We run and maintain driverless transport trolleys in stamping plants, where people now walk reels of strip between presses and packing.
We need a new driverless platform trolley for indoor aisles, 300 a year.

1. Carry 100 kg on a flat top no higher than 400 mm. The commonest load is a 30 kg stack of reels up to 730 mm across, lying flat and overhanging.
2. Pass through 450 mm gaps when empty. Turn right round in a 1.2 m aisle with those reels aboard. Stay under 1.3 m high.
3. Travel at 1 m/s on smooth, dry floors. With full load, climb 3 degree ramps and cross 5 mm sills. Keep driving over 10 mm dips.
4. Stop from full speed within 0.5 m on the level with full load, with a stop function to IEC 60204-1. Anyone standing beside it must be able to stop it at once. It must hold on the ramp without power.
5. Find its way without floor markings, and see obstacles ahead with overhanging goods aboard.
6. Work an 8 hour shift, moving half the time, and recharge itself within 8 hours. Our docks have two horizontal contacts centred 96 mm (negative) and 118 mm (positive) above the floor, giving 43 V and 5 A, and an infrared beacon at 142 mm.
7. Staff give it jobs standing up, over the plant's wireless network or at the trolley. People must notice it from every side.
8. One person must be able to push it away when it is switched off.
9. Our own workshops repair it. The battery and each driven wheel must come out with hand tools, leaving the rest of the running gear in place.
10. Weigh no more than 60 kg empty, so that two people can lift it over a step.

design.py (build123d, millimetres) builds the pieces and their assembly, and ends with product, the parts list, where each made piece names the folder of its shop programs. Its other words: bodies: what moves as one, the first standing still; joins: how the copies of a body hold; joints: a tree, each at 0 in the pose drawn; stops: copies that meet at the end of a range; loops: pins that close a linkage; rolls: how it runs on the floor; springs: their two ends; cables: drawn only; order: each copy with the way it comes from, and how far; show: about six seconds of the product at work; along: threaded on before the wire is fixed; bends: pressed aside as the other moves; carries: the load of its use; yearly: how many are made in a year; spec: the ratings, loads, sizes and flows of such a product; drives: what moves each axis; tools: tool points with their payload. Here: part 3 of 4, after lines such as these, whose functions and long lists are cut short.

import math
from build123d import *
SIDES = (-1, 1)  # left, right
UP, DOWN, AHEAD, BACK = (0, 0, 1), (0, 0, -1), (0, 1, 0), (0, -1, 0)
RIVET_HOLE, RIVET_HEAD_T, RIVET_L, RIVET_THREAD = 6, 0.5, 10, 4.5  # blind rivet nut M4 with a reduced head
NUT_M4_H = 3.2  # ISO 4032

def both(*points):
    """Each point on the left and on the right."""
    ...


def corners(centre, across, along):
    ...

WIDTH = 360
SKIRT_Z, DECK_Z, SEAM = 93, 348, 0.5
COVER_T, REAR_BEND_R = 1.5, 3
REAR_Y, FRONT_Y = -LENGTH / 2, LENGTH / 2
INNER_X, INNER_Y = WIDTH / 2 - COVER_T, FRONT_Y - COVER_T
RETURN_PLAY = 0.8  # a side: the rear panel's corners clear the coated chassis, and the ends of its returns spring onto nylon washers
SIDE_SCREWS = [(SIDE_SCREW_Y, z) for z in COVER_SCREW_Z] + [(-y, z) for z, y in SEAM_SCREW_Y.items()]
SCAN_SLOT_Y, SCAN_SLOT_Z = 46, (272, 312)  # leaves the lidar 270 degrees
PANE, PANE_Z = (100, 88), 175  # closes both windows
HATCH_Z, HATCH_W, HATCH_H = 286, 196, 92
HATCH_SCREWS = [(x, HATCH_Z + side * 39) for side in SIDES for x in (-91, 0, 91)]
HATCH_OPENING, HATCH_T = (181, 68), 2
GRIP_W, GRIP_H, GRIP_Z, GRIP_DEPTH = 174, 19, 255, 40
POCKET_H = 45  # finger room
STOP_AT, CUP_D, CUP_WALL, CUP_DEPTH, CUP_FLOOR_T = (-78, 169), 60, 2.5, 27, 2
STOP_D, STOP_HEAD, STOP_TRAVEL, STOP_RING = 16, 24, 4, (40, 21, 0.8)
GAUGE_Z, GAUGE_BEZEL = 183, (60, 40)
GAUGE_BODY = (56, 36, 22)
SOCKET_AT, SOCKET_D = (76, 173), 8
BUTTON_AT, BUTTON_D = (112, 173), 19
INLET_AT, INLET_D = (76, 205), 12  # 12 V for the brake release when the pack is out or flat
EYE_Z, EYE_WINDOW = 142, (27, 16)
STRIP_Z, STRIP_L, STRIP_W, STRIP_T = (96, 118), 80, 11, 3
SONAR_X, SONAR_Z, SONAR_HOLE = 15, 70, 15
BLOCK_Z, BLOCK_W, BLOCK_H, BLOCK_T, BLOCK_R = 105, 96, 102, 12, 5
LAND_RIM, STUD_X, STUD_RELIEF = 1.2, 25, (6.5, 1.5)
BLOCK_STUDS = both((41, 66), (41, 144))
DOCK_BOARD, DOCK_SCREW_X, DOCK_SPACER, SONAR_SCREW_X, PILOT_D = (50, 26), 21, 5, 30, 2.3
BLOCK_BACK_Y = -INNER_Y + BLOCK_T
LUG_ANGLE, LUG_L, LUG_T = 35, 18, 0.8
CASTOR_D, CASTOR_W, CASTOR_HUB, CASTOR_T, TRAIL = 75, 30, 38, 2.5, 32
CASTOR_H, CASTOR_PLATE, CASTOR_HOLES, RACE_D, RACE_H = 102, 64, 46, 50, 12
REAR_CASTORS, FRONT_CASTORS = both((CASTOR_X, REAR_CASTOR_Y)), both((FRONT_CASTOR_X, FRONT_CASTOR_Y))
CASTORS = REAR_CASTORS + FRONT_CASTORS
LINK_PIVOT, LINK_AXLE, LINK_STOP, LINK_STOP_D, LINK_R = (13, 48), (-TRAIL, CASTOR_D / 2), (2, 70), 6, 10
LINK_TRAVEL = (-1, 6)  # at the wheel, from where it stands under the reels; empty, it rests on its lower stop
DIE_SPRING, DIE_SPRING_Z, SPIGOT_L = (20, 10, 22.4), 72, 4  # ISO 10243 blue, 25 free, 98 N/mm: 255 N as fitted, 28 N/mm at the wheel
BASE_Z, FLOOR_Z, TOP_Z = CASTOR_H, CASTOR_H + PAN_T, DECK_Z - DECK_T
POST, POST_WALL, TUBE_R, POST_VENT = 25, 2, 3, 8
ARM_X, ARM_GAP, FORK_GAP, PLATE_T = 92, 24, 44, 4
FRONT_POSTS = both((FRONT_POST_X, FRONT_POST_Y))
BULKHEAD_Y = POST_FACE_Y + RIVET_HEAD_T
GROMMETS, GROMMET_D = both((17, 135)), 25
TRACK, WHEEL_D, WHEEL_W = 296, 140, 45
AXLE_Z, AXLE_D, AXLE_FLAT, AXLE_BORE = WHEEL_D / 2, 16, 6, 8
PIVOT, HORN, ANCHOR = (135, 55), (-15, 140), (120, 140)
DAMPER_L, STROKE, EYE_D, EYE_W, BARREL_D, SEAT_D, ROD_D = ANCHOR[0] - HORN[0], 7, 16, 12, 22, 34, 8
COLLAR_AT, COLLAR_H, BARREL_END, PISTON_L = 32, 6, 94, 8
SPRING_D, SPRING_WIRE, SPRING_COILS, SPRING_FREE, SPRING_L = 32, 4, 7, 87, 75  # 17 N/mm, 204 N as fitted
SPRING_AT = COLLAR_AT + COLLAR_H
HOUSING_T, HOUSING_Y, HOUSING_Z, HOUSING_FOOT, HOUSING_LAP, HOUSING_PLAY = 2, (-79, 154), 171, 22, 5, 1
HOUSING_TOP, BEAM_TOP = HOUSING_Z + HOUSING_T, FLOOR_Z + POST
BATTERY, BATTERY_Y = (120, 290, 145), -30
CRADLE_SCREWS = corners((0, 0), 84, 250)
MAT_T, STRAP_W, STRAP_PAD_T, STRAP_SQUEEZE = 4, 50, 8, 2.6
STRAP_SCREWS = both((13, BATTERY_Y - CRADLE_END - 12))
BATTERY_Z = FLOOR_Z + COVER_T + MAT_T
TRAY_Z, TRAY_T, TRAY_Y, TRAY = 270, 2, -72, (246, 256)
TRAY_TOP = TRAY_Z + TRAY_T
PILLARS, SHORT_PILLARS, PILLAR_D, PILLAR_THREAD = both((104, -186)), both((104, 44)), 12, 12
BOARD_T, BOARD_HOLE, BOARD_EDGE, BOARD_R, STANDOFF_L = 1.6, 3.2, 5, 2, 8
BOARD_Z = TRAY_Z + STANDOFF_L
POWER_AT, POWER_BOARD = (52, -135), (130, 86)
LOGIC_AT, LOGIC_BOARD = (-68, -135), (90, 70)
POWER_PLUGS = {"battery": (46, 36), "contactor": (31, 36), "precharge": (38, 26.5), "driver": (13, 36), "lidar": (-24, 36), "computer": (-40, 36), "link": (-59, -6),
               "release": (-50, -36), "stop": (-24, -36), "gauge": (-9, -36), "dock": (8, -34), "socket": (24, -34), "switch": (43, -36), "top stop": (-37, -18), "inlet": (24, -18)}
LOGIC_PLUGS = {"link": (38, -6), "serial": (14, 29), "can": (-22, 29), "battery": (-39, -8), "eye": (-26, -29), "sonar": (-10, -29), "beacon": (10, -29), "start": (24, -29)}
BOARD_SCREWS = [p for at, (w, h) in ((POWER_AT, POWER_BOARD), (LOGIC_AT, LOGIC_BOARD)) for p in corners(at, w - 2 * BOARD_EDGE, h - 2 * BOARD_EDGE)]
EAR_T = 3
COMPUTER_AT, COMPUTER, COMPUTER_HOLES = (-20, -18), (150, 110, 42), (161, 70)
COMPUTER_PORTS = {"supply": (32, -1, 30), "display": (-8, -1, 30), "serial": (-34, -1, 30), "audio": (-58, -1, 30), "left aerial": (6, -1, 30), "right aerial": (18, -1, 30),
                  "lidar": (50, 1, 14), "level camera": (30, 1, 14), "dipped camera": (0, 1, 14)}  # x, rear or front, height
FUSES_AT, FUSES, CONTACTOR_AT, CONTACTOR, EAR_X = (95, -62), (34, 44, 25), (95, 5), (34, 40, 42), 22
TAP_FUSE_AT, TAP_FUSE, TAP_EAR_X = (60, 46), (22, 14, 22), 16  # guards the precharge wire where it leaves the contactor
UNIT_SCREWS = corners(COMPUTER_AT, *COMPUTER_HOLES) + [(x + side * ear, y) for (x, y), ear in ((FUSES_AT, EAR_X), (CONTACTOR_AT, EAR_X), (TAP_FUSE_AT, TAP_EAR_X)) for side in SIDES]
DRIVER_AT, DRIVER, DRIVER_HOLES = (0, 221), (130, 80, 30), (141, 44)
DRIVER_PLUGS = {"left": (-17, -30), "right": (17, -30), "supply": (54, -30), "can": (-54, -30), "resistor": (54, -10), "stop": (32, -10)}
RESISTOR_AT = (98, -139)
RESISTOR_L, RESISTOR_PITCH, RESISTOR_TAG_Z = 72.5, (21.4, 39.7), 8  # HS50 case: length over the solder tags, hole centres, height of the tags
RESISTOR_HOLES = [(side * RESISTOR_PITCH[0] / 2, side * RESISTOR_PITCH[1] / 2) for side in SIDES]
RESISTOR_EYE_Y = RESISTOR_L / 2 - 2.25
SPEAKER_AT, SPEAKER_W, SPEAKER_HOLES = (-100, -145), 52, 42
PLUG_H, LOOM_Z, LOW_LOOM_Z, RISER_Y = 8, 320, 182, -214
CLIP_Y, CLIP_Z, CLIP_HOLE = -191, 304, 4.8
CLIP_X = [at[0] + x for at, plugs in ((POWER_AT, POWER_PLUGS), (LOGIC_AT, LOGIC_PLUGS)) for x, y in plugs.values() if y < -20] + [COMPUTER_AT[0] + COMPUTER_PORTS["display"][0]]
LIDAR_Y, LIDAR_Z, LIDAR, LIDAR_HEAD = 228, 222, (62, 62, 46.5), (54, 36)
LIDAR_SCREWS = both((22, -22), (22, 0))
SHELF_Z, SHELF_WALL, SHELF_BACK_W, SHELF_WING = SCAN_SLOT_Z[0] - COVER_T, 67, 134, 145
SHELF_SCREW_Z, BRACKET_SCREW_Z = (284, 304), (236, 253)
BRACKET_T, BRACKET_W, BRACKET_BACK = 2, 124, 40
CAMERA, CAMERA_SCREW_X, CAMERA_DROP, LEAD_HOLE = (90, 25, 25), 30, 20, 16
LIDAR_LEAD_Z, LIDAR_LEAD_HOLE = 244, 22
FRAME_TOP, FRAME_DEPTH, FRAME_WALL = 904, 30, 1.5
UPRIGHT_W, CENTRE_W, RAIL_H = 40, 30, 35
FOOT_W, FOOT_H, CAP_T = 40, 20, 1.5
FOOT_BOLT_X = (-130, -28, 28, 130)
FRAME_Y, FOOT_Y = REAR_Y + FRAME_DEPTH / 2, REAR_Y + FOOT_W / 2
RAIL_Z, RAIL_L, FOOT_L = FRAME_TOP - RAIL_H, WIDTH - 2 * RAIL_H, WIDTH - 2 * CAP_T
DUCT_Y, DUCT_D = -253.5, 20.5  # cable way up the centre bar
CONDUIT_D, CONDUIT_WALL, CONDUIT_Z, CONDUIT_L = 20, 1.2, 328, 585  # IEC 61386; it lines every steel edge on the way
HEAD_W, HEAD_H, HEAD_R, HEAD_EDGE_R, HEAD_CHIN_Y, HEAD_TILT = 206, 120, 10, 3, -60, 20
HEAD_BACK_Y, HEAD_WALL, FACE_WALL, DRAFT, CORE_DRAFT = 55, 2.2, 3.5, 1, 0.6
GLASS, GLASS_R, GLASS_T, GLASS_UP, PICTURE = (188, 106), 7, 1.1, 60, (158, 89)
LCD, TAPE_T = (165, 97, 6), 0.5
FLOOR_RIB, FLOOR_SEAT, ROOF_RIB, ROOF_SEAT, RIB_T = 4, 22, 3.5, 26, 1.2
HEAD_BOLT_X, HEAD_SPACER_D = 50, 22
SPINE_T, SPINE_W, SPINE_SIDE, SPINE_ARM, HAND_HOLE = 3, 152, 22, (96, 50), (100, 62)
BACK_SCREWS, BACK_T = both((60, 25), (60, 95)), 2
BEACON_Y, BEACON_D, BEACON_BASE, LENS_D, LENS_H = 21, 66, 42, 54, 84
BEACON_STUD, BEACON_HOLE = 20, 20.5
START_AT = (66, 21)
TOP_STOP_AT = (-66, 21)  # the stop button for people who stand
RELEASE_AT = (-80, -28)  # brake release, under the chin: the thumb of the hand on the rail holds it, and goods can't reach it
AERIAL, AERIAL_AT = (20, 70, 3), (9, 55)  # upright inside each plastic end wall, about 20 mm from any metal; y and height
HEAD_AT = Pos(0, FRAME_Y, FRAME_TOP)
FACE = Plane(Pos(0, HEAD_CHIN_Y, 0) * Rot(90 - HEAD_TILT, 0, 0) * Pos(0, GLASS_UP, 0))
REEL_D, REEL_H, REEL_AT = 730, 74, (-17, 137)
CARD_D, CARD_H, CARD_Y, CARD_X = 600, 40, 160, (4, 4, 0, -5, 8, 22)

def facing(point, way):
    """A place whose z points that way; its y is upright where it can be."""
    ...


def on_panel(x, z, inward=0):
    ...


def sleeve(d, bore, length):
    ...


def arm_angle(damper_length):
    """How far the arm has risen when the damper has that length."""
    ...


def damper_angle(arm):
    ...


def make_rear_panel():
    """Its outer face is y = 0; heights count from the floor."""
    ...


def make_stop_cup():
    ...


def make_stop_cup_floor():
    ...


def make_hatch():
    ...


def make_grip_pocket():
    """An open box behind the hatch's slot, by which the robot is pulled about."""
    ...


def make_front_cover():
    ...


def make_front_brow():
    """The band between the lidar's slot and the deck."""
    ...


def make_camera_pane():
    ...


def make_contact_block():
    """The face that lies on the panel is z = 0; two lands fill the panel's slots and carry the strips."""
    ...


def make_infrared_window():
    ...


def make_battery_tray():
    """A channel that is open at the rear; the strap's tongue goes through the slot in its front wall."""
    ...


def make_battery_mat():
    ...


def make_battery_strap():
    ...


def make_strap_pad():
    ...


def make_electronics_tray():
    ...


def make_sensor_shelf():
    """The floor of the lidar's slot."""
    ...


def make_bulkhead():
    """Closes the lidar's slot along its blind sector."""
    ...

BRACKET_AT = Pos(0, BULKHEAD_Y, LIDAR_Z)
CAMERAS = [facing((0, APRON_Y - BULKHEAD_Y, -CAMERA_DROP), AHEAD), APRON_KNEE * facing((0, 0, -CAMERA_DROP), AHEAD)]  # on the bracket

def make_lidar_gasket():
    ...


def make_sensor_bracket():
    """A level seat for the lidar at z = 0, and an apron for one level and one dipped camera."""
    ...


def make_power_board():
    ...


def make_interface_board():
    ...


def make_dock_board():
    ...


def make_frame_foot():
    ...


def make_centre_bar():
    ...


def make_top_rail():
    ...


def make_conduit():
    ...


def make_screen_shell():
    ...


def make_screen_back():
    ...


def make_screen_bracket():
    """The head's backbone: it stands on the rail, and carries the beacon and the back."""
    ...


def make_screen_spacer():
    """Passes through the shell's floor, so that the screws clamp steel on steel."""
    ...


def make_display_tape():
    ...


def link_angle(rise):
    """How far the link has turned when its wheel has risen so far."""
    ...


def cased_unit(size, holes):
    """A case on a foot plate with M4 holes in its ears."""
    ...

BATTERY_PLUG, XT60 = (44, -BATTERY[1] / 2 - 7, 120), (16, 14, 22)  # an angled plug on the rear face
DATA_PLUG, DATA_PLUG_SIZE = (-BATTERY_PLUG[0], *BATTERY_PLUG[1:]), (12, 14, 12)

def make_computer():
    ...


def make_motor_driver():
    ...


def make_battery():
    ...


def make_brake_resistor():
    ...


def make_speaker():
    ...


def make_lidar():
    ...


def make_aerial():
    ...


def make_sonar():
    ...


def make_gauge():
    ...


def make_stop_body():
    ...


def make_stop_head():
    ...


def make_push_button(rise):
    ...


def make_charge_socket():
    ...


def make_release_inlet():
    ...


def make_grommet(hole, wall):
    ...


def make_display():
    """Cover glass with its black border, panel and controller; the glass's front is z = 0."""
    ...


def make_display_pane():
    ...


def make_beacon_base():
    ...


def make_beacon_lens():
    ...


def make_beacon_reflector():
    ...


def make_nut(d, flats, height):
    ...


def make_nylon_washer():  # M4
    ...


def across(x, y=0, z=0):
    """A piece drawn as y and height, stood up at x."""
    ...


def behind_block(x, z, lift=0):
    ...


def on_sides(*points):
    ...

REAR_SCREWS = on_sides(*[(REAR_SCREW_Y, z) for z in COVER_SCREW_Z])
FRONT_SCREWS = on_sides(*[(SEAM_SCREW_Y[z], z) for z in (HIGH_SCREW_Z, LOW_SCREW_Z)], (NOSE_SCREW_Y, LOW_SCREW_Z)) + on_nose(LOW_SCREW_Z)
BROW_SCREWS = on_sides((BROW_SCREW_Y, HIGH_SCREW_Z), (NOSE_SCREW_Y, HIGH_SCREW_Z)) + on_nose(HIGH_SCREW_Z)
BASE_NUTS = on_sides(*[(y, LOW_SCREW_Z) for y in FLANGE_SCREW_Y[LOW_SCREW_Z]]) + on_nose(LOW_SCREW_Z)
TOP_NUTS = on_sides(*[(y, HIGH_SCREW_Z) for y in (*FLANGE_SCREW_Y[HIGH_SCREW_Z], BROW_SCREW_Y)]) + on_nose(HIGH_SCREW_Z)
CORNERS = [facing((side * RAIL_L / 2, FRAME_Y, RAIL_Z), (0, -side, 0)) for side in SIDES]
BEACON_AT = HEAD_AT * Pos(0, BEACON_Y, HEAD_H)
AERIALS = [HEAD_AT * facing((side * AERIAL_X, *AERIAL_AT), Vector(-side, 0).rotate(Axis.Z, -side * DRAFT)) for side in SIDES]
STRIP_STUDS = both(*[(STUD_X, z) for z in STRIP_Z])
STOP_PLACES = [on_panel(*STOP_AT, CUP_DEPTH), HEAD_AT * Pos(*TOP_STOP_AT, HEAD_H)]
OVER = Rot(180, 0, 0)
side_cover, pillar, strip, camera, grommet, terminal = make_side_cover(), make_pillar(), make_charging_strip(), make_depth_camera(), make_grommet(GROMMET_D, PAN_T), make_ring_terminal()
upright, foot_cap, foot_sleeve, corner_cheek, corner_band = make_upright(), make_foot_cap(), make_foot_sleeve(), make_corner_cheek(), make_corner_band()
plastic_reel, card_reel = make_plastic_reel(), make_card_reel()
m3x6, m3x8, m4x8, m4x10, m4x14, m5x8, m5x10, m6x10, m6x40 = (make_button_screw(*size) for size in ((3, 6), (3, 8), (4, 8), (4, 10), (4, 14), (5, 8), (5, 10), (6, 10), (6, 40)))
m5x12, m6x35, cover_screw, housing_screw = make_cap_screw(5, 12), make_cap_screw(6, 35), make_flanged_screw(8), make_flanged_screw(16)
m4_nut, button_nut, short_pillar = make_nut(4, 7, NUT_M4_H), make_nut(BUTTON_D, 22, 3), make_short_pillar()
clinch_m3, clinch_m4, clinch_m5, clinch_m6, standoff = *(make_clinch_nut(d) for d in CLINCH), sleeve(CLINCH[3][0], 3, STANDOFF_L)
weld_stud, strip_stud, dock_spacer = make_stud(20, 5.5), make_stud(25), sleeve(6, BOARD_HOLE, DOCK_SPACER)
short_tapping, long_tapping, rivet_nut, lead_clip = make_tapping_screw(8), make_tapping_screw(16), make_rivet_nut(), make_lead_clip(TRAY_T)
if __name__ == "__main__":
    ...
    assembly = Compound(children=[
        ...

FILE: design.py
        Pos(0, BATTERY_Y, FLOOR_Z) * make_battery_tray(),  # Battery tray-1
        *[Pos(x, BATTERY_Y + y, FLOOR_Z + COVER_T) * m5x8 for x, y in CRADLE_SCREWS],  # Battery tray screw
        *[facing((x, y, BASE_Z), DOWN) * clinch_m5 for x, y in STRAP_SCREWS],  # Strap nut
        Pos(0, BATTERY_Y, FLOOR_Z + COVER_T) * make_battery_mat(),  # Battery mat-1
        Pos(0, BATTERY_Y, BATTERY_Z) * make_battery(),  # Battery-1
        Pos(0, BATTERY_Y, BATTERY_Z + BATTERY[2] - STRAP_SQUEEZE) * make_strap_pad(),  # Strap pad-1
        Pos(0, BATTERY_Y, FLOOR_Z) * make_battery_strap(),  # Battery strap-1
        *[Pos(x, y, FLOOR_Z + COVER_T) * m5x10 for x, y in STRAP_SCREWS],  # Strap screw

        Pos(*DRIVER_AT, FLOOR_Z) * make_motor_driver(),  # Motor driver-1
        *[Pos(x, y, FLOOR_Z + EAR_T) * m4x10 for x, y in corners(DRIVER_AT, *DRIVER_HOLES)],  # Driver screw
        Pos(*RESISTOR_AT, FLOOR_Z) * make_brake_resistor(),  # Brake resistor-1
        *[Pos(*RESISTOR_AT, FLOOR_Z) * Pos(x, y, 2) * m3x6 for x, y in RESISTOR_HOLES],  # Resistor screw
        Pos(*SPEAKER_AT, FLOOR_Z) * make_speaker(),  # Speaker-1
        *[Pos(x, y, FLOOR_Z + 2) * m3x6 for x, y in corners(SPEAKER_AT, SPEAKER_HOLES, SPEAKER_HOLES)],  # Speaker screw
        *[Pos(x, y, FLOOR_Z) * pillar for x, y in PILLARS],  # Pillar
        *[Pos(x, y, HOUSING_TOP) * short_pillar for x, y in SHORT_PILLARS],  # Short pillar
        *[facing((x, y, z), DOWN) * m5x10 for z, places in ((BASE_Z, PILLARS), (HOUSING_Z, SHORT_PILLARS)) for x, y in places],  # Pillar screw
        *[Pos(x, y, TRAY_TOP) * m5x10 for x, y in PILLARS + SHORT_PILLARS],  # Pillar screw
        Pos(0, 0, TRAY_Z) * make_electronics_tray(),  # Electronics tray-1
        *[Pos(x, y, TRAY_Z) * standoff for x, y in BOARD_SCREWS],  # Standoff
        *[facing((x, y, TRAY_Z), DOWN) * clinch_m4 for x, y in UNIT_SCREWS],  # Tray nut
        *[Pos(x, CLIP_Y, TRAY_TOP) * lead_clip for x in CLIP_X],  # Lead clip
        Pos(*POWER_AT, BOARD_Z) * make_power_board(),  # Power board-1
        Pos(*LOGIC_AT, BOARD_Z) * make_interface_board(),  # Interface board-1
        *[Pos(x, y, BOARD_Z + BOARD_T) * m3x6 for x, y in BOARD_SCREWS],  # Board screw
        Pos(*COMPUTER_AT, TRAY_TOP) * make_computer(),  # Computer-1
        Pos(*FUSES_AT, TRAY_TOP) * cased_unit(FUSES, both((EAR_X, 0))),  # Fuse block-1
        Pos(*CONTACTOR_AT, TRAY_TOP) * cased_unit(CONTACTOR, both((EAR_X, 0))),  # Contactor-1
        Pos(*TAP_FUSE_AT, TRAY_TOP) * cased_unit(TAP_FUSE, both((TAP_EAR_X, 0))),  # Precharge fuse-1
        *[Pos(x, y, TRAY_TOP + EAR_T) * m4x8 for x, y in UNIT_SCREWS],  # Unit screw

        Pos(0, BULKHEAD_Y, SHELF_Z) * make_sensor_shelf(),  # Sensor shelf-1

        Pos(0, BULKHEAD_Y, SCAN_SLOT_Z[0]) * make_bulkhead(),  # Bulkhead-1
        *[facing((x, BULKHEAD_Y + COVER_T, z), AHEAD) * m4x14 for x, _ in FRONT_POSTS for z in SHELF_SCREW_Z],  # Shelf screw
        BRACKET_AT * make_sensor_bracket(),  # Sensor bracket-1
        facing((0, BULKHEAD_Y, LIDAR_LEAD_Z), BACK) * make_grommet(LIDAR_LEAD_HOLE, BRACKET_T),  # Bracket grommet-1
        *[facing((x, BULKHEAD_Y + BRACKET_T, z), AHEAD) * m4x14 for x, _ in FRONT_POSTS for z in BRACKET_SCREW_Z],  # Bracket screw
        Pos(0, LIDAR_Y, LIDAR_Z) * make_lidar(),  # Lidar-1
        Pos(0, LIDAR_Y, LIDAR_Z + LIDAR[2]) * make_lidar_gasket(),  # Lidar gasket-1
        *[facing((x, LIDAR_Y + y, LIDAR_Z - BRACKET_T), DOWN) * m3x8 for x, y in LIDAR_SCREWS],  # Lidar screw
        *[BRACKET_AT * at * camera for at in CAMERAS],  # Depth camera
        *[BRACKET_AT * at * Pos(side * CAMERA_SCREW_X, 0, -BRACKET_T) * OVER * m3x8 for at in CAMERAS for side in SIDES],  # Camera screw

        Pos(0, REAR_Y, 0) * make_rear_panel(),  # Rear panel-1
        *[across(side * (WIDTH - COVER_T) / 2) * side_cover for side in SIDES],  # Side cover
        Location() * make_front_cover(),  # Front cover-1
        facing((0, INNER_Y, PANE_Z), BACK) * make_camera_pane(),  # Camera pane-1
        Location() * make_front_brow(),  # Front brow-1
        *[at * Pos(0, 0, RETURN_PLAY) * cover_screw for at in REAR_SCREWS],  # Rear panel screw
        *[at * Pos(0, 0, -COVER_T) * make_nylon_washer() for at in REAR_SCREWS],  # Rear panel washer
        *[at * cover_screw for at in on_sides(*SIDE_SCREWS)],  # Side cover screw
        *[at * cover_screw for at in FRONT_SCREWS],  # Front cover screw
        *[at * cover_screw for at in BROW_SCREWS],  # Brow screw
        on_panel(0, HATCH_Z) * make_hatch(),  # Hatch-1
        on_panel(0, GRIP_Z + POCKET_H / 2, GRIP_DEPTH) * make_grip_pocket(),  # Grip pocket-1
        *[on_panel(x, z, COVER_T) * OVER * clinch_m3 for x, z in HATCH_SCREWS],  # Hatch nut
        *[on_panel(x, z, -HATCH_T) * m3x6 for x, z in HATCH_SCREWS],  # Hatch screw
        on_panel(*STOP_AT, CUP_DEPTH) * make_stop_cup(),  # Stop cup-1
        on_panel(*STOP_AT, CUP_DEPTH + CUP_FLOOR_T) * make_stop_cup_floor(),  # Stop cup floor-1
        *[at * make_stop_body() for at in STOP_PLACES],  # Stop button body
        *[at * sleeve(*STOP_RING) for at in STOP_PLACES],  # Stop button ring
        *[at * make_stop_head() for at in STOP_PLACES],  # Stop button head
        *[at * Pos(0, 0, -wall) * OVER * make_nut(STOP_D, 19, 4) for at, wall in zip(STOP_PLACES, (CUP_FLOOR_T, ROOF_RIB))],  # Stop button nut
        on_panel(0, GAUGE_Z) * make_gauge(),  # Gauge-1
        on_panel(*SOCKET_AT) * make_charge_socket(),  # Charge socket-1
        on_panel(*SOCKET_AT, COVER_T) * OVER * make_nut(SOCKET_D, 10, 2),  # Charge socket nut-1
        on_panel(*INLET_AT) * make_release_inlet(),  # Release inlet-1
        on_panel(*INLET_AT, COVER_T) * OVER * make_nut(INLET_D, 14, 2),  # Release inlet nut-1
        on_panel(*BUTTON_AT) * make_push_button(0.5),  # Power button-1
        on_panel(*BUTTON_AT, COVER_T) * OVER * button_nut,  # Power button nut-1
        *[on_panel(x, z, COVER_T) * OVER * weld_stud for x, z in BLOCK_STUDS],  # Weld stud
        on_panel(0, BLOCK_Z, COVER_T) * make_contact_block(),  # Contact block-1
        *[behind_block(x, z) * m4_nut for x, z in BLOCK_STUDS],  # Block nut
        *[on_panel(0, z) * strip for z in STRIP_Z],  # Charging strip
        *[on_panel(x, z, -STRIP_T) * OVER * strip_stud for x, z in STRIP_STUDS],  # Strip stud
        *[behind_block(STUD_X, z, NUT_M4_H) * Rot(0, 0, 180 - LUG_ANGLE) * terminal for z in STRIP_Z],  # Ring terminal
        *[behind_block(x, z) * m4_nut for x, z in STRIP_STUDS],  # Strip nut
        *[behind_block(STUD_X, z, NUT_M4_H + LUG_T) * m4_nut for z in STRIP_Z],  # Terminal nut
        on_panel(0, EYE_Z, COVER_T) * make_infrared_window(),  # Infrared window-1
        *[behind_block(side * DOCK_SCREW_X, EYE_Z) * dock_spacer for side in SIDES],  # Dock board spacer
        facing((0, BLOCK_BACK_Y + DOCK_SPACER + BOARD_T, EYE_Z), BACK) * make_dock_board(),  # Dock board-1
        *[behind_block(side * DOCK_SCREW_X, EYE_Z, DOCK_SPACER + BOARD_T) * long_tapping for side in SIDES],  # Dock board screw
        facing((0, BLOCK_BACK_Y, SONAR_Z), BACK) * make_sonar(),  # Sonar-1
        *[behind_block(side * SONAR_SCREW_X, SONAR_Z, BOARD_T) * short_tapping for side in SIDES],  # Sonar screw

        Pos(0, FOOT_Y, DECK_Z + FOOT_H / 2) * make_frame_foot(),  # Frame foot-1
        *[facing((side * FOOT_L / 2, FOOT_Y, DECK_Z + FOOT_H / 2), (side, 0, 0)) * foot_cap for side in SIDES],  # Foot cap
        *[Pos(x, FOOT_Y, DECK_Z + POST_WALL) * foot_sleeve for x in FOOT_BOLT_X],  # Foot sleeve
        *[Pos(x, FOOT_Y, DECK_Z + FOOT_H) * m6x40 for x in FOOT_BOLT_X],  # Frame screw
        *[Pos(side * (WIDTH - UPRIGHT_W) / 2, FRAME_Y, DECK_Z + FOOT_H) * upright for side in SIDES],  # Upright
        Pos(0, FRAME_Y, DECK_Z + FOOT_H) * make_centre_bar(),  # Centre bar-1
        Pos(0, FRAME_Y, RAIL_Z + RAIL_H / 2) * make_top_rail(),  # Top rail-1
        *[at * Pos(0, 0, face * (FRAME_DEPTH - FRAME_WALL) / 2) * corner_cheek for at in CORNERS for face in SIDES],  # Corner cheek
        *[at * corner_band for at in CORNERS],  # Corner band
        Pos(0, DUCT_Y, CONDUIT_Z) * make_conduit(),  # Conduit-1

        HEAD_AT * make_screen_shell(),  # Screen shell-1
        HEAD_AT * make_screen_bracket(),  # Screen bracket-1
        *[HEAD_AT * Pos(side * HEAD_BOLT_X, 0, 0) * make_screen_spacer() for side in SIDES],  # Screen spacer
        *[HEAD_AT * Pos(side * HEAD_BOLT_X, 0, FLOOR_RIB + SPINE_T) * clinch_m5 for side in SIDES],  # Screen nut
        *[facing((side * HEAD_BOLT_X, FRAME_Y, FRAME_TOP - FRAME_WALL), DOWN) * m5x12 for side in SIDES],  # Screen screw
        HEAD_AT * facing((0, HEAD_BACK_Y, HEAD_H / 2), AHEAD) * make_screen_back(),  # Screen back-1
        *[HEAD_AT * facing((x, HEAD_BACK_Y - SPINE_T, z), BACK) * clinch_m3 for x, z in BACK_SCREWS],  # Back nut
        *[HEAD_AT * facing((x, HEAD_BACK_Y + BACK_T, z), AHEAD) * m3x8 for x, z in BACK_SCREWS],  # Back screw
        HEAD_AT * FACE.offset(-GLASS_T - TAPE_T).location * make_display_tape(),  # Display tape-1
        HEAD_AT * FACE.location * make_display(),  # Display-1
        HEAD_AT * FACE.location * make_display_pane(),  # Display pane-1
        BEACON_AT * make_beacon_base(),  # Beacon base-1
        BEACON_AT * Pos(0, 0, BEACON_BASE) * make_beacon_lens(),  # Beacon lens-1
        BEACON_AT * Pos(0, 0, BEACON_BASE) * make_beacon_reflector(),  # Beacon reflector-1
        BEACON_AT * Pos(0, 0, -ROOF_RIB - SPINE_T) * OVER * make_nut(BEACON_STUD, 27, 5),  # Beacon nut-1
        HEAD_AT * Pos(*START_AT, HEAD_H) * make_push_button(5),  # Start button-1
        HEAD_AT * Pos(*START_AT, HEAD_H - ROOF_RIB) * OVER * button_nut,  # Start button nut-1
        HEAD_AT * facing((*RELEASE_AT, 0), DOWN) * make_push_button(0.5),  # Release button-1
        HEAD_AT * Pos(*RELEASE_AT, FLOOR_RIB) * button_nut,  # Release button nut-1
        *[at * make_aerial() for at in AERIALS],  # Aerial

        *[Pos(*REEL_AT, DECK_Z + k * REEL_H) * plastic_reel for k in range(2)],  # Plastic reel
        *[Pos(x, CARD_Y, DECK_Z + 2 * REEL_H + k * CARD_H) * card_reel for k, x in enumerate(CARD_X)],  # Card reel
    ])


# ---------------------------------------------------------------- pieces

WHITE, GREY, ZINC = "#e4e7ea paint", "#8b9096 paint", "zinc steel"
STEEL, SHEET, ALLOY_SHEET, ALLOY_BAR = "mild steel S235", "steel DC01", "aluminium 5052-H32", "aluminium 6061-T6"
PITCH = {3: 0.5, 4: 0.7, 5: 0.8, 6: 1, BEACON_STUD: 1.5}


def made(material, finish, *names):
    return {name: {"folder": name.lower().replace(" ", "_"), "material": material, "finish": finish} for name in names}


def standard(size, *names, finish=ZINC):
    return {name: {"bought": size, "finish": finish} for name in names}


def unit(name, material, finish, grams, *threads, **more):
    return {"bought": name, "material": material, "finish": finish, "grams": grams, **({"threads": list(threads)} if threads else {}), **more}


def thread(male, d, start, end, x=0, y=0):
    return {"male": male, "d": d, "pitch": PITCH.get(d, 1), "from": [x, y, start], "to": [x, y, end]}


MOTOR = "hub servo motor 5.5 inch, 24 to 48 V, 150 W, 5 N m, with spring-applied brake (4 N m, 12 V 8 W), Hall sensors, 1024-line encoder and solid tyre"
DAMPER = "coil-over damper 135 mm, 14 mm stroke, with preload collar and rubber helper spring 20 x 19.5, 70 Shore A"
CASTOR = "swivel castor, top plate 64 x 64, 75 x 30 polyurethane, 75 kg"
SPRUNG_CASTOR = "spring-loaded swivel castor, top plate 64 x 64, 75 x 25 polyurethane, 75 kg, 7 mm travel, with die spring 20 x 25 free, 98 N/mm"
STOP = "emergency stop button 16 mm, 24 mm head, twist release, 2 NC"
POWER_BUTTON = "latching metal power switch M19, 48 V DC 5 A, with 12 V ring lamp"
START_BUTTON = "momentary metal push switch M19, high head"
RELEASE_BUTTON = "momentary metal push switch M19, flush head"
SOCKET = "charging socket, panel 5.5 x 2.5, M8, 48 V 5 A, with a break contact that the plug opens"
INLET = "keyed panel plug, 2 pins, M12 x 1, 5 A"
DISPLAY = "touch display 7 inch, 1024 x 600, 5 V 3 W, with video, touch and supply on one USB-C socket"
BEACON = "LED warning beacon 66 mm, clear lens, M20 stud, 12 V 2 W"

PIECES = {
    **made(STEEL, GREY, "Base pan", "Top frame", "Post", "Front post", "Cross beam", "Outrigger", "Anchor bar", "Deck rib", "Nose rib", "Stringer", "Pivot lug"),
    **made(STEEL, ZINC, "Arm cheek", "Pivot boss", "Axle pad", "Screen bracket", "Screen spacer"),
    **made(STEEL, WHITE, "Frame foot", "Foot sleeve", "Upright", "Centre bar", "Top rail", "Stop cup"),
    **made(SHEET, WHITE, "Rear panel", "Side cover", "Front cover", "Front brow", "Hatch", "Grip pocket", "Stop cup floor", "Foot cap", "Corner cheek", "Corner band"),
    **made(SHEET, "black paint", "Sensor bracket"),
    **made(ALLOY_SHEET, "black paint", "Sensor shelf", "Bulkhead"),
    **made(SHEET, ZINC, "Battery tray", "Battery strap"),
    **made(ALLOY_SHEET, WHITE, "Deck", "Foot plate"),
    **made(ALLOY_SHEET, "aluminium", "Electronics tray", "Left wheel housing", "Right wheel housing"),
    **made(ALLOY_BAR, "aluminium", "Axle clamp", "Pillar", "Short pillar"),
    **made("steel C45", "blackened steel", "Pivot pin", "Anchor pin", "Horn pin"),
    **made("acetal (POM)", "white plastic", "Long spacer", "Short spacer"),
    **made("spring steel", "blue paint", "Spring"),
    **made("foam", "black foam", "Battery mat", "Strap pad", "Lidar gasket", "Display tape"),
    **made("PA6 V0", "light grey plastic", "Contact block"),
    **made("PVC", "grey plastic", "Conduit"),
    **made("copper", "nickel", "Charging strip"),
    **made("acrylic", "#a9adb0 plastic", "Infrared window"),
    **made("acrylic", "clear", "Camera pane"),
    **made("ABS", "#eceef0 plastic", "Screen shell", "Screen back"),
    **made("FR4", "green plastic", "Power board", "Interface board", "Dock board"),

    "Motor shaft": unit(MOTOR, "steel C45", "steel", 130),
    "Motor stator": unit(MOTOR, "electrical steel M400-50A", "steel", 575),
    "Motor winding": unit(MOTOR, "copper", "copper", 290),
    "Hall board": unit(MOTOR, "FR4", "green plastic", 8),
    "Bearing inner ring": unit(MOTOR, "bearing steel 100Cr6", "steel", 13),
    "Bearing outer ring": unit(MOTOR, "bearing steel 100Cr6", "steel", 26),
    "Motor hub": unit(MOTOR, "aluminium A380", "aluminium", 360),
    "Magnet ring": unit(MOTOR, "steel", "nickel", 290),
    "Motor cover": unit(MOTOR, "aluminium A380", "black paint", 140),
    "Encoder ring": unit(MOTOR, "ferrite", "dark grey plastic", 7),
    "Tyre": unit(MOTOR, "rubber", "black rubber", 260),
    "Brake body": unit(MOTOR, "steel", ZINC, 350),
    "Brake coil": unit(MOTOR, "copper", "copper", 75),
    "Brake armature": unit(MOTOR, "steel", "steel", 52),
    "Brake disc": unit(MOTOR, "phenolic laminate", "dark grey plastic", 15),
    "Damper body": unit(DAMPER, "steel", "black paint", 130, thread(True, BARREL_D, 12, 50)),
    "Damper rod": unit(DAMPER, "steel", "chrome", 60),
    "Damper collar": unit(DAMPER, "aluminium", "aluminium", 10, thread(False, BARREL_D, 0, COLLAR_H)),
    "Bump stop": unit(DAMPER, "rubber", "black rubber", 5),
    "Castor plate": unit(CASTOR, "steel", "black paint", 130),
    "Castor fork": unit(CASTOR, "steel", "#3a3a38 paint", 200),
    "Castor wheel": unit(CASTOR, "polyurethane", "#33312e plastic", 105),
    "Sprung castor plate": unit(SPRUNG_CASTOR, "steel", "black paint", 130),
    "Sprung castor fork": unit(SPRUNG_CASTOR, "steel", "#3a3a38 paint", 250),
    "Sprung castor link": unit(SPRUNG_CASTOR, "steel", "#3a3a38 paint", 115),
    "Castor spring": unit(SPRUNG_CASTOR, "spring steel", "blue paint", 20),
    "Sprung castor wheel": unit(SPRUNG_CASTOR, "polyurethane", "#33312e plastic", 88),
    "Battery": unit("LiFePO4 battery pack 38.4 V 25 Ah with BMS protection, thermistor, coulomb counter, grip, XT60 socket and isolated CAN socket", "cased cells", "#2a5fae plastic", 9000),
    "Motor driver": unit("two-channel servo driver 24 to 48 V, 15 A, 30 A peak, CAN, with enable and quick-stop inputs and open-drain brake outputs", "aluminium", "black paint", 430),
    "Brake resistor": unit("aluminium-clad braking resistor 10 ohm, HS50 case", "aluminium", "gold", 35),
    "Speaker": unit("voice loudspeaker, square frame 52, 8 ohm 3 W", ZINC, ZINC, 105),
    "Computer": unit("industrial computer 12 V 20 W with heat sink, fan and wireless card", "aluminium", "dark grey paint", 700),
    "Fuse block": unit("fuse block 58 V with minus bar, 30 A and 7.5 A blade fuses", "PA6 V0", "black plastic", 60),
    "Contactor": unit("DC contactor 48 V 50 A, coil 12 V 2 W", "PA6 V0", "black plastic", 130),
    "Precharge fuse": unit("screw-down mini blade fuse holder 58 V with 2 A fuse", "PA6 V0", "black plastic", 10),
    "Lidar": unit("lidar sensor 905 nm, 270 degrees, 25 m, 12 V 3 W", "aluminium", "black plastic", 220, *[thread(False, 3, 0, 8, x, y) for x, y in LIDAR_SCREWS]),
    "Depth camera": unit("depth camera 79 x 63 degrees, USB, 5 V 2 W", "aluminium", "black plastic", 75, *[thread(False, 3, 0, 8, side * CAMERA_SCREW_X) for side in SIDES]),
    "Aerial": unit("self-adhesive dual-band dipole aerial for plastic walls, with 1.2 m coaxial lead", "ABS", "black plastic", 8),
    "Sonar": unit("ultrasonic range sensor module 5 V 0.1 W", "FR4", "black plastic", 12),
    "Gauge": unit("snap-in battery gauge 60 x 40, 8 to 70 V", "ABS", "#262626 plastic", 25),
    "Stop button body": unit(STOP, "PA6", "black plastic", 10, thread(True, STOP_D, -10, -0.5)),
    "Stop button head": unit(STOP, "PA6", "#b3202c plastic", 6),
    "Stop button nut": unit(STOP, "PA6", "grey plastic", 1.5, thread(False, STOP_D, 0, 4)),
    "Stop button ring": unit("self-adhesive legend ring 40 mm, blank", "PVC", "#d9cfb8 plastic", 1),
    "Power button": unit(POWER_BUTTON, "stainless steel 304", "stainless steel", 25, thread(True, BUTTON_D, 0, -16)),
    "Power button nut": unit(POWER_BUTTON, "nickel brass", "nickel", 4, thread(False, BUTTON_D, 0, 3)),
    "Start button": unit(START_BUTTON, "stainless steel 304", "dark grey paint", 27, thread(True, BUTTON_D, 0, -16)),
    "Start button nut": unit(START_BUTTON, "nickel brass", "nickel", 4, thread(False, BUTTON_D, 0, 3)),
    "Release button": unit(RELEASE_BUTTON, "stainless steel 304", "stainless steel", 25, thread(True, BUTTON_D, 0, -16)),
    "Release button nut": unit(RELEASE_BUTTON, "nickel brass", "nickel", 4, thread(False, BUTTON_D, 0, 3)),
    "Charge socket": unit(SOCKET, "PA6", "black plastic", 3, thread(True, SOCKET_D, 0, -8)),
    "Charge socket nut": unit(SOCKET, "nickel brass", "nickel", 0.6, thread(False, SOCKET_D, 0, 2)),
    "Release inlet": unit(INLET, "PA6", "black plastic", 4, thread(True, INLET_D, 0, -10)),
    "Release inlet nut": unit(INLET, "nickel brass", "nickel", 1, thread(False, INLET_D, 0, 2)),
    "Display": unit(DISPLAY, "glass", "#2c2e30 plastic", 210),
    "Display pane": unit(DISPLAY, "glass", "#ffffff plastic", 38),
    "Beacon base": unit(BEACON, "ABS", "#eceef0 plastic", 90, thread(True, BEACON_STUD, 0, -14)),
    "Beacon lens": unit(BEACON, "PC", "clear", 38),
    "Beacon reflector": unit(BEACON, "ABS", "chrome", 25),
    "Beacon nut": unit("nylon lock nut M20 x 1.5", "PA6", "black plastic", 2, thread(False, BEACON_STUD, 0, 5)),
    "Pivot bush": unit("flanged sintered bush 10 x 16 x 10, flange 22 x 3", "sintered bronze SINT-A50, oil-soaked", "bronze", 11.6),
    "Grommet": unit("nylon snap-in cable grommet, 25 mm hole, 3 mm panel", "PA6", "black plastic", 1),
    "Bracket grommet": unit("nylon snap-in cable grommet, 22 mm hole, 2 mm panel", "PA6", "black plastic", 0.7),
    "Rivet nut": unit("blind rivet nut M4, reduced head, sheet 0.5-3, steel", ZINC, ZINC, 1.1, thread(False, 4, RIVET_THREAD - RIVET_L, -RIVET_L)),
    "Lead clip": unit("nylon push-mount cable standoff clip, releasable, 4.8 mm hole, 2 mm panel", "PA6", "white plastic", 0.7),
    "Motor lead clip": unit("nylon push-mount cable standoff clip, releasable, 4.8 mm hole, 3 mm panel", "PA6", "white plastic", 0.7),
    "Ring terminal": unit("crimp cable lug M4 for 1.5 mm2", "copper, tinned", "tin", 0.8),
    "Weld stud": unit("weld stud M4 x 20, ISO 13918 PT, steel 4.8, copper plated", STEEL, "copper plated steel", 1.8, thread(True, 4, 2, 20)),
    "Dock board spacer": unit("nylon spacer sleeve M3 x 5", "PA6", "white plastic", 0.1),
    "Plastic reel": unit("plastic reel 730 x 74 of stamped strip", "PS", "#1c1c1c plastic", 6000, prop=True),
    "Card reel": unit("cardboard reel 600 x 40 of stamped strip", "card", "#b0916c paint", 2500, prop=True),

    # The screws and nuts that bear on the ABS housing go in dry. Every other metal thread is set with medium thread locker, which isn't drawn
    **standard("ISO7380 M3x6", "Hatch screw", "Board screw", "Resistor screw", "Speaker screw"),
    **standard("ISO7380 M3x8", "Lidar screw", "Camera screw", "Back screw"),
    **{name: unit("flanged button head screw ISO 7380-2 M4 x 8", "steel", ZINC, 1.5, thread(True, 4, 0, -8))
       for name in ("Rear panel screw", "Side cover screw", "Front cover screw", "Brow screw")},
    "Housing screw": unit("flanged button head screw ISO 7380-2 M4 x 16", "steel", ZINC, 2.1, thread(True, 4, 0, -16)),
    **standard("ISO7380 M4x8", "Unit screw"),
    **standard("ISO7380 M4x10", "Driver screw"),
    **standard("ISO7380 M4x14", "Shelf screw", "Bracket screw"),
    **standard("ISO7380 M5x8", "Battery tray screw"),
    **standard("ISO7380 M5x10", "Strap screw", "Pillar screw"),
    **standard("ISO7380 M6x40", "Frame screw"),
    **standard("ISO4762 M5x12", "Screen screw"),
    **standard("ISO7380 M6x10", "Castor screw"),
    **standard("ISO4762 M6x35", "Clamp screw"),
    **standard("ISO10642 M5x12", "Deck screw"),
    **standard("TAPPING 2.9x8", "Sonar screw"),
    **standard("TAPPING 2.9x16", "Dock board screw"),
    **standard("ISO4032 M4", "Block nut", "Strip nut", "Terminal nut"),
    **standard("NYLON M4", "Rear panel washer", finish="white plastic"),
    **standard("CLINCH M3", "Back nut"),
    **standard("CLINCH M4", "Tray nut"),
    **standard("CLINCH M5", "Screen nut"),
    **standard("STANDOFF M3x8", "Standoff"),
    **standard("STUD M4x25", "Strip stud", finish="nickel"),
    **standard("DIN6799 8", "Pivot clip"),
    **standard("DIN6799 6", "Eye clip"),
    # Unplated: these are set before their sheet is welded, and are coated with it
    **standard("CLINCH M3", "Hatch nut", finish="steel"),
    **standard("CLINCH M4", "Base nut", "Top nut", "Driver nut", "Housing nut", finish="steel"),
    **standard("CLINCH M5", "Strap nut", "Deck nut", "Battery tray nut", finish="steel"),
    **standard("CLINCH M6", "Castor nut", finish="steel"),
}


def copies(name, first, last=None):
    """Copies 1 to first, or first to last."""
    return [f"{name}-{k}" for k in (range(1, first + 1) if last is None else range(first, last + 1))]


def share(name, n, each):
    """The copies that belong to the nth unit."""
    return copies(name, each * (n - 1) + 1, each * n)


def joined(how, to, *names):
    return [[name, to, how] for name in names]


# ---------------------------------------------------------------- bodies, joints and joins

DRIVES = ((1, -1, "left"), (2, 1, "right"))
CASTOR_NAMES = ("rear left", "rear right", "front left", "front right")
CASTOR_WHEELS = copies("Castor wheel", 2) + copies("Sprung castor wheel", 2)
LINK_RANGE = [round(link_angle(rise), 2) for rise in LINK_TRAVEL]
ARM_RANGE = [round(arm_angle(DAMPER_L + way * STROKE), 2) for way in (1, -1)]
EYE_RANGE = [round(damper_angle(angle), 2) for angle in ARM_RANGE]


def motor_inside(n):
    return [f"{name}-{n}" for name in ("Motor shaft", "Motor stator", "Motor winding", "Hall board", "Brake body", "Brake coil", "Brake armature")] + share("Bearing inner ring", n, 2)


def motor_outside(n):
    return [f"{name}-{n}" for name in ("Motor hub", "Magnet ring", "Motor cover", "Encoder ring", "Tyre", "Brake disc")] + share("Bearing outer ring", n, 2)


BODIES, JOINTS, STOPS, LOOPS, SPRINGS = {"chassis": ["Base pan-1"]}, [], [], [], []
JOINS = [
    # MIG, stitched; each stitch stays 10 mm clear of the clinch nuts
    *joined("weld", "Base pan-1", *copies("Post", 4), *copies("Front post", 2), "Cross beam-1", *copies("Outrigger", 2), *copies("Stringer", 2), *copies("Pivot lug", 2)),
    *joined("weld", "Top frame-1", *copies("Post", 4), *copies("Front post", 2), "Anchor bar-1", *copies("Deck rib", 4), *copies("Nose rib", 2)),
    *[[f"{rib}-{n}", f"Front post-{n}", "weld"] for rib in ("Deck rib", "Nose rib") for n in (1, 2)],
    *joined("weld", "Anchor bar-1", *copies("Post", 2)),
    *joined("weld", "Cross beam-1", *copies("Front post", 2), *copies("Stringer", 2), *copies("Pivot lug", 2), *copies("Outrigger", 2)),
    # TIG, ground flush where it shows
    *joined("weld", "Frame foot-1", *copies("Foot cap", 2), *copies("Foot sleeve", 4), *copies("Upright", 2), "Centre bar-1"),
    *joined("weld", "Top rail-1", "Centre bar-1", *copies("Upright", 2), *copies("Corner cheek", 4), *copies("Corner band", 2)),
    *[join for n in (1, 2) for to in ("Upright", "Corner band") for join in joined("weld", f"{to}-{n}", *share("Corner cheek", n, 2))],
    *joined("weld", "Stop cup-1", "Rear panel-1", "Stop cup floor-1"),
    *joined("weld", "Hatch-1", "Grip pocket-1"),
    *joined("weld", "Sensor shelf-1", "Bulkhead-1"),
    # capacitor discharge
    *joined("weld", "Rear panel-1", *copies("Weld stud", 4)),
    *joined("press", "Base pan-1", *copies("Base nut", len(BASE_NUTS)), *copies("Battery tray nut", 4), *copies("Strap nut", 2), *copies("Driver nut", 4),
            *copies("Housing nut", 4), *copies("Castor nut", 16)),
    *joined("press", "Top frame-1", *copies("Top nut", len(TOP_NUTS)), *copies("Deck nut", 6)),
    *joined("press", "Front post-1", *copies("Rivet nut", 4)),
    *joined("press", "Front post-2", *copies("Rivet nut", 5, 8)),
    *joined("press", "Cross beam-1", *copies("Rivet nut", 9, 12)),
    *joined("press", "Rear panel-1", *copies("Hatch nut", 6)),
    *joined("press", "Electronics tray-1", *copies("Standoff", 8), *copies("Tray nut", len(UNIT_SCREWS))),
    *joined("press", "Screen bracket-1", *copies("Screen nut", 2), *copies("Back nut", 4)),
    *[join for n in (1, 2) for join in joined("press", f"Charging strip-{n}", *share("Strip stud", n, 2))],
    *joined("snap", "Rear panel-1", "Gauge-1"),
    *joined("snap", "Base pan-1", *copies("Grommet", 2), *copies("Motor lead clip", 2)),
    *joined("snap", "Electronics tray-1", *copies("Lead clip", len(CLIP_X))),
    *joined("snap", "Sensor bracket-1", "Bracket grommet-1"),
    # self-adhesive, but for the conduit, the washers and the panes
    *joined("glue", "Lidar-1", "Lidar gasket-1"),
    *joined("glue", "Battery tray-1", "Battery mat-1"),
    *joined("glue", "Battery strap-1", "Strap pad-1"),
    *joined("glue", "Stop cup floor-1", "Stop button ring-1"),
    *[join for k, pan in enumerate(("Base pan-1", "Top frame-1")) for join in joined("glue", pan, *copies("Rear panel washer", 4)[k::2])],
    *joined("glue", "Screen shell-1", *copies("Aerial", 2), "Stop button ring-2"),
    *joined("glue", "Conduit-1", "Top rail-1"),  # a bead of polyurethane sealant
    *joined("glue", "Contact block-1", "Infrared window-1"),
    *joined("glue", "Front cover-1", "Camera pane-1"),
    *joined("glue", "Display tape-1", "Screen shell-1", "Display-1"),
]
GOODS = [*copies("Plastic reel", 2), *copies("Card reel", len(CARD_X))]
JOINS += [[reel, under, "rests"] for reel, under in zip(GOODS, ["Deck-1", *GOODS])]

for n, side, name in DRIVES:
    x = side * ARM_X
    arm, wheel, damper_body, damper_rod = (f"{name} {link}" for link in ("arm", "wheel", "damper", "damper rod"))
    BODIES[arm] = [*share("Arm cheek", n, 2), f"Pivot boss-{n}", f"Axle pad-{n}", *share("Pivot bush", n, 2), f"Axle clamp-{n}", *share("Clamp screw", n, 4),
                   f"Horn pin-{n}", f"Eye clip-{n + 2}", *share("Short spacer", n, 2), *motor_inside(n)]
    BODIES[wheel] = motor_outside(n)
    BODIES[damper_body] = [f"Damper body-{n}", f"Damper collar-{n}", f"Spring-{n}"]
    BODIES[damper_rod] = [f"Damper rod-{n}", f"Bump stop-{n}"]
    JOINTS += [
        {"name": f"{name} suspension", "type": "hinge", "on": "chassis", "moves": arm, "at": [x, *PIVOT], "axis": [-1, 0, 0], "range": ARM_RANGE,
         "holds_by": [f"Spring-{n}", f"Damper rod-{n}"]},  # no set position: the spring presses the tyre on the floor
        {"name": wheel, "type": "hinge", "on": arm, "moves": wheel, "at": [side * TRACK / 2, 0, AXLE_Z], "axis": [-1, 0, 0]},
        {"name": f"{name} damper eye", "type": "hinge", "on": "chassis", "moves": damper_body, "at": [x, *ANCHOR], "axis": [-1, 0, 0], "range": EYE_RANGE},
        {"name": f"{name} damper stroke", "type": "slide", "on": damper_body, "moves": damper_rod, "at": [x, ANCHOR[0] - BARREL_END, ANCHOR[1]], "axis": [0, -1, 0], "range": [-STROKE, STROKE]},
    ]
    LOOPS.append({"between": [damper_rod, arm], "at": [x, *HORN], "axis": [1, 0, 0]})
    STOPS += [{"joint": f"{name} suspension", "at": angle, "between": [f"Damper rod-{n}", f"Damper body-{n}"]} for angle in ARM_RANGE]
    seat = ANCHOR[0] - SPRING_AT
    SPRINGS.append({"copy": f"Spring-{n}", "from": [damper_body, [x, seat, ANCHOR[1]]], "to": [damper_rod, [x, seat - SPRING_L, ANCHOR[1]]]})
    JOINS += joined("weld", f"Pivot boss-{n}", *share("Arm cheek", n, 2)) + joined("weld", f"Axle pad-{n}", *share("Arm cheek", n, 2))  # MIG
    JOINS += joined("press", f"Pivot boss-{n}", *share("Pivot bush", n, 2))

for (n, _, hand), (x, y) in zip(DRIVES, FRONT_CASTORS):
    fork, link, seat = f"front {hand} fork", f"front {hand} link", y + LINK_PIVOT[0]
    BODIES[f"rear {hand} fork"], BODIES[fork], BODIES[link] = [f"Castor fork-{n}"], [f"Sprung castor fork-{n}", f"Castor spring-{n}"], [f"Sprung castor link-{n}"]
    STOPS += [{"joint": link, "at": angle, "between": [f"Sprung castor link-{n}", f"Sprung castor fork-{n}"]} for angle in LINK_RANGE]
    SPRINGS.append({"copy": f"Castor spring-{n}", "from": [link, [x, seat, DIE_SPRING_Z]], "to": [fork, [x, seat + DIE_SPRING[2], DIE_SPRING_Z]]})

for name, wheel, (x, y) in zip(CASTOR_NAMES, CASTOR_WHEELS, CASTORS):
    fork, link = f"{name} fork", f"{name} link"
    BODIES[f"{name} castor wheel"] = [wheel]
    JOINTS.append({"name": f"{name} swivel", "type": "hinge", "on": "chassis", "moves": fork, "at": [x, y, BASE_Z - RACE_H], "axis": [0, 0, 1]})
    if link in BODIES:
        JOINTS.append({"name": link, "type": "hinge", "on": fork, "moves": link, "at": [x, y + LINK_PIVOT[0], LINK_PIVOT[1]], "axis": [-1, 0, 0], "range": LINK_RANGE})
    JOINTS.append({"name": f"{name} castor", "type": "hinge", "on": link if link in BODIES else fork, "moves": f"{name} castor wheel", "at": [x, y - TRAIL, CASTOR_D / 2], "axis": [-1, 0, 0]})

BODIES["stop button"], BODIES["top stop button"] = ["Stop button head-1"], ["Stop button head-2"]
JOINTS.append({"name": "top stop", "type": "slide", "on": "chassis", "moves": "top stop button", "at": [TOP_STOP_AT[0], FRAME_Y + TOP_STOP_AT[1], FRAME_TOP + HEAD_H], "axis": [0, 0, -1], "range": [0, STOP_TRAVEL]})
JOINTS.append({"name": "stop", "type": "slide", "on": "chassis", "moves": "stop button", "at": [STOP_AT[0], REAR_Y, STOP_AT[1]], "axis": [0, 1, 0], "range": [0, STOP_TRAVEL]})  # it latches inside and is twisted free


# ---------------------------------------------------------------- wiring

def lead(d, colour, *route, starts_on="chassis"):
    """A cable along straight runs, each corner rounded to a little over three diameters."""
    points = [Vector(p) for p in route]
    ways = [(b - a).normalized() for a, b in zip(points, points[1:])]
    through = [(points[0], ways[0])]
    for p, a, b in zip(points[1:], ways, ways[1:]):
        reach = 3.5 * d * math.tan(math.radians(a.get_angle(b)) / 2)
        through += [(p - a * reach, a), (p + b * reach, b)]
    through.append((points[-1], ways[-1]))
    return {"d": d, "finish": f"{colour} rubber",
            "through": [["chassis" if k > 2 else starts_on, [round(v, 1) for v in p], [round(v, 3) for v in way]] for k, (p, way) in enumerate(through)]}


def drop(plug, z):
    """The last run of a lead, straight down from height z into its plug."""
    x, y, _ = plug
    return (x, y, z), plug


def rise(plug, z):
    return drop(plug, z)[::-1]


def power(name, pin=0):
    return POWER_AT[0] + POWER_PLUGS[name][0] + pin, POWER_AT[1] + POWER_PLUGS[name][1], BOARD_Z + BOARD_T

def logic(name, pin=0):
    return LOGIC_AT[0] + LOGIC_PLUGS[name][0] + pin, LOGIC_AT[1] + LOGIC_PLUGS[name][1], BOARD_Z + BOARD_T


def driver(name):
    return DRIVER_AT[0] + DRIVER_PLUGS[name][0], DRIVER_AT[1] + DRIVER_PLUGS[name][1], FLOOR_Z + DRIVER[2] + PLUG_H


def to_resistor(end):
    """From one pole of the driver's chopper plug to the rear or front tag of the brake resistor."""
    plug, lane = Vector(driver("resistor")) - Vector(0, 2 * end, 0), 120 - 2 * end
    tag = (RESISTOR_AT[0], RESISTOR_AT[1] + end * RESISTOR_EYE_Y, FLOOR_Z + RESISTOR_TAG_Z)
    return *rise(plug, LOW_LOOM_Z), (lane, plug.Y, LOW_LOOM_Z), (lane, -60, LOW_LOOM_Z), *drop(tag, LOW_LOOM_Z)


def port(name, out=0):
    x, end, z = COMPUTER_PORTS[name]
    return COMPUTER_AT[0] + x, COMPUTER_AT[1] + end * (COMPUTER[1] / 2 + PLUG_H + out), TRAY_TOP + z


def to_board(plug):
    """Through a clip on the tray's rear edge, and down into the plug."""
    return (plug[0], RISER_Y, CLIP_Z), *drop(plug, CLIP_Z)


def from_panel(x, z, depth, plug):
    """From a terminal behind the rear panel, up past the tray."""
    jog = [(x, RISER_Y, 215), (plug[0], RISER_Y, 260)] if abs(x - plug[0]) > 1 else []
    return (x, REAR_Y + depth, z), (x, RISER_Y, z), *jog, *to_board(plug)


def from_strip(z, reach, plug):
    way = Vector(math.cos(math.radians(LUG_ANGLE)), 0, math.sin(math.radians(LUG_ANGLE)))
    lug = Vector(STUD_X, BLOCK_BACK_Y + NUT_M4_H + 2.5, z) + way * LUG_L
    knee = lug + way * reach
    return lug, *from_panel(knee.X, knee.Z, knee.Y - REAR_Y, plug)


def from_roof(x, y, depth):
    return [(x, FRAME_Y + y, FRAME_TOP + HEAD_H - depth - run) for run in (0, 25)]


def down_duct(x, y, top, bottom):
    return (x, DUCT_Y + y, FRAME_TOP + top), (x, DUCT_Y + y, bottom)


FUSES_TOP, CONTACTOR_TOP, LINK_Z = TRAY_TOP + FUSES[2], TRAY_TOP + CONTACTOR[2], TRAY_TOP + 16
BATTERY_LEAD = Vector(BATTERY_PLUG) + Vector(XT60[0] / 2, BATTERY_Y, BATTERY_Z)
DATA_LEAD = Vector(DATA_PLUG) + Vector(-DATA_PLUG_SIZE[0] / 2, BATTERY_Y, BATTERY_Z)
AERIAL_LEADS = [(at * Pos(0, -AERIAL[1] / 2, AERIAL[2] / 2)).position for at in AERIALS]
CAMERA_LEADS = [[(BRACKET_AT * at * Pos(0, 0, -run)).position for run in (PLUG_H, 40)] for at in CAMERAS]
DISPLAY_LEAD = [(HEAD_AT * FACE.location * Pos(0, 0, -GLASS_T - LCD[2] - PLUG_H - run)).position for run in (0, 24)]

# Supply rails
#   38.4 V (43.2 V full), 30 A: battery -> fuse block -> 30 A fuse -> contactor -> motor driver; 2 x 4 mm2, XT60
#   38.4 V, 7.5 A: fuse block -> power board; 2 x 1.5 mm2, XT30. Charging, 43.2 V 5 A, returns this way from the strips or the socket, each through diodes, so that neither is ever fed by the battery
#   38.4 V, 3 A slow fuse: both converters, the precharge, and through the power button the gauge and the converters' on/off pins; under 34.5 V the converters stop, which keeps a reserve for the brake release
#   38.4 V, 2 A fuse beside the contactor's output, on 30 mm of 4 mm2: the precharge and sense wire, 0.5 mm2, in a lead and plug of its own
#   12 V, 3 A: converter U1 -> computer, which feeds display and cameras with 5 V over USB-C and drives the speaker
#   12 V, 3 A: converter U2 -> lidar 0.25 A, brakes 1.33 A, contactor coil 0.17 A, relays, button lamp and the interface board, which makes 5 V and 3.3 V
# Each hub motor (4 A rated, 10 A peak): its channel of the motor driver, by one lead of 3 phases, 2 wires for the brake and 9 for Hall sensors, encoder and thermistor
# Service braking: the driver, into the battery and the brake resistor, at 1.8 m/s2 at most (9.4 N m for 0.6 s with 100 kg); it starts at 0.5 m/s2 and backs only to dock, at 0.1 m/s; down ramps and on floors that get damp, both marked on the map, it keeps to 0.5 m/s
# Holding brakes: applied by springs whenever ARMED is dead; 114 N at the tyres against 77 N from 149 kg on a 3 degree ramp
# Stop buttons, rear and top, in series: their first NC contacts feed the coil of latch relay K1, their second ones feed the 12 V rail ARMED through K1. Only the start button sets K1; either stop button, the release button, a charger's plug, the controller or its watchdog drops it
#   Stop category 1 of IEC 60204-1, by the yellow lead. ARMED falls at once: the brakes close, and the driver's quick-stop input makes the motors add what 1.8 m/s2 needs, for 0.28 m from 1 m/s
#   (with 100 kg 5.4 N m a motor, and 8.1 down the ramp). HELD falls 0.7 to 1.5 s later, and takes away the driver's enable, the contactor and precharge relay K2
#   K2 fills the driver through 47 ohm; the controller closes the contactor once that rail is up, and permits no start if it stayed up after a stop
# Release button, by the orange and black pair up the centre bar: while it is held, U2 runs and K4 turns its 12 V from the stop loops to the brakes, whose return is bridged past the driver.
#   It works switched off, with the stop pressed, after the low-battery stop and without computer, controller or driver; the drives can't be armed meanwhile
#   With the pack out or flat, the 12 V inlet feeds the release button, K4 and the brakes, and nothing else, through a 2 A fuse and a diode
# Charge socket: its break contact lies in K1's return, so no plug, live or dead, can be driven off with
# Interface board: CAN to the driver and to the battery (state of charge, current, cell voltages, temperature; it docks at 20 %), RS-232 to the computer;
#   inputs for sonar, dock board, dock voltage, charger's plug, driver voltage, start button and ARMED; outputs for beacon, contactor and watchdog
# Two aerials in the head, each by its coaxial lead to the computer's wireless card
# The computer's fan is its own
# Each lead ends in a keyed plug, lug or screw terminal, and no lead fits another's socket on the boards; it is drawn as one sheath that runs into its socket
CABLES = [
    *[lead(7, "black", (side * (TRACK / 2 - 12), 0, AXLE_Z), (side * 42, 0, AXLE_Z), (side * 42, 38, AXLE_Z), (x, 74, AXLE_Z), (x, y, AXLE_Z),  # the S is slack for the suspension
           (x, y, LOW_LOOM_Z - 8), *drop(driver(name), LOW_LOOM_Z - 8), starts_on=f"{name} arm") for (_, side, name), (x, y) in zip(DRIVES, GROMMETS)],
    lead(7, "red", BATTERY_LEAD, (80, BATTERY_LEAD.Y, BATTERY_LEAD.Z), (80, FUSES_AT[1], BATTERY_LEAD.Z), (148, FUSES_AT[1], BATTERY_LEAD.Z), (148, FUSES_AT[1], 326),
         *drop((*FUSES_AT, FUSES_TOP), 326)),
    lead(7, "red", (FUSES_AT[0], FUSES_AT[1] + FUSES[1] / 2, LINK_Z), (CONTACTOR_AT[0], CONTACTOR_AT[1] - CONTACTOR[1] / 2, LINK_Z)),
    lead(7, "red", (CONTACTOR_AT[0], CONTACTOR_AT[1] + CONTACTOR[1] / 2, LINK_Z), (CONTACTOR_AT[0], 84, LINK_Z), (108, 84, LOW_LOOM_Z + 6), *drop(driver("supply"), LOW_LOOM_Z + 6)),
    lead(4, "red", *rise((FUSES_AT[0] - 12, FUSES_AT[1] - 8, FUSES_TOP), LOOM_Z), *drop(power("battery"), LOOM_Z)),
    lead(3, "orange", *rise(power("contactor"), 330), *drop((CONTACTOR_AT[0] - 10, CONTACTOR_AT[1], CONTACTOR_TOP), 330)),
    lead(3.5, "red", (CONTACTOR_AT[0] - 10, CONTACTOR_AT[1] + CONTACTOR[1] / 2, LINK_Z), (CONTACTOR_AT[0] - 10, TAP_FUSE_AT[1], LINK_Z), (TAP_FUSE_AT[0] + TAP_FUSE[0] / 2, TAP_FUSE_AT[1], LINK_Z)),
    lead(2, "red", *rise((*TAP_FUSE_AT, TRAY_TOP + TAP_FUSE[2]), 306), (74, power("precharge")[1], 306), *drop(power("precharge"), 306)),
    lead(3, "green", DATA_LEAD, (-80, DATA_LEAD.Y, DATA_LEAD.Z), (-80, -160, DATA_LEAD.Z), (-130, -160, DATA_LEAD.Z), (-130, -160, CLIP_Z), *drop(logic("battery"), CLIP_Z)),
    lead(4, "yellow", *rise(power("driver"), LOOM_Z), (72, 84, LOOM_Z), (72, 84, 205), (72, 175, 205), *drop(driver("stop"), 205)),
    lead(4, "red", *rise(power("computer"), port("supply")[2]), port("supply")),
    *[lead(3, "white", *to_resistor(end)) for end in SIDES],
    lead(3.2, "grey", *rise(power("link"), 299), *drop(logic("link"), 299)),
    lead(3, "grey", *rise(logic("serial"), port("serial")[2]), port("serial")),
    lead(3, "green", *rise(logic("can"), 308), (-114, -80, 308), (-114, 76, 308), (-114, 76, LOW_LOOM_Z), *drop(driver("can"), LOW_LOOM_Z)),
    # rear panel
    lead(3, "red", *from_strip(STRIP_Z[1], 18, power("dock", -2))),
    lead(3, "black", *from_strip(STRIP_Z[0], 28, power("dock", 2))),
    lead(4, "red", *from_panel(*SOCKET_AT, 13, power("socket"))),
    lead(3, "orange", (INLET_AT[0], REAR_Y + 14, INLET_AT[1]), (INLET_AT[0], -222, INLET_AT[1]), (INLET_AT[0], -222, 314), *drop(power("inlet"), 314)),
    lead(4, "blue", *from_panel(*BUTTON_AT, 35, power("switch"))),
    lead(3, "black", *from_panel(24, GAUGE_Z, GAUGE_BODY[2], power("gauge"))),
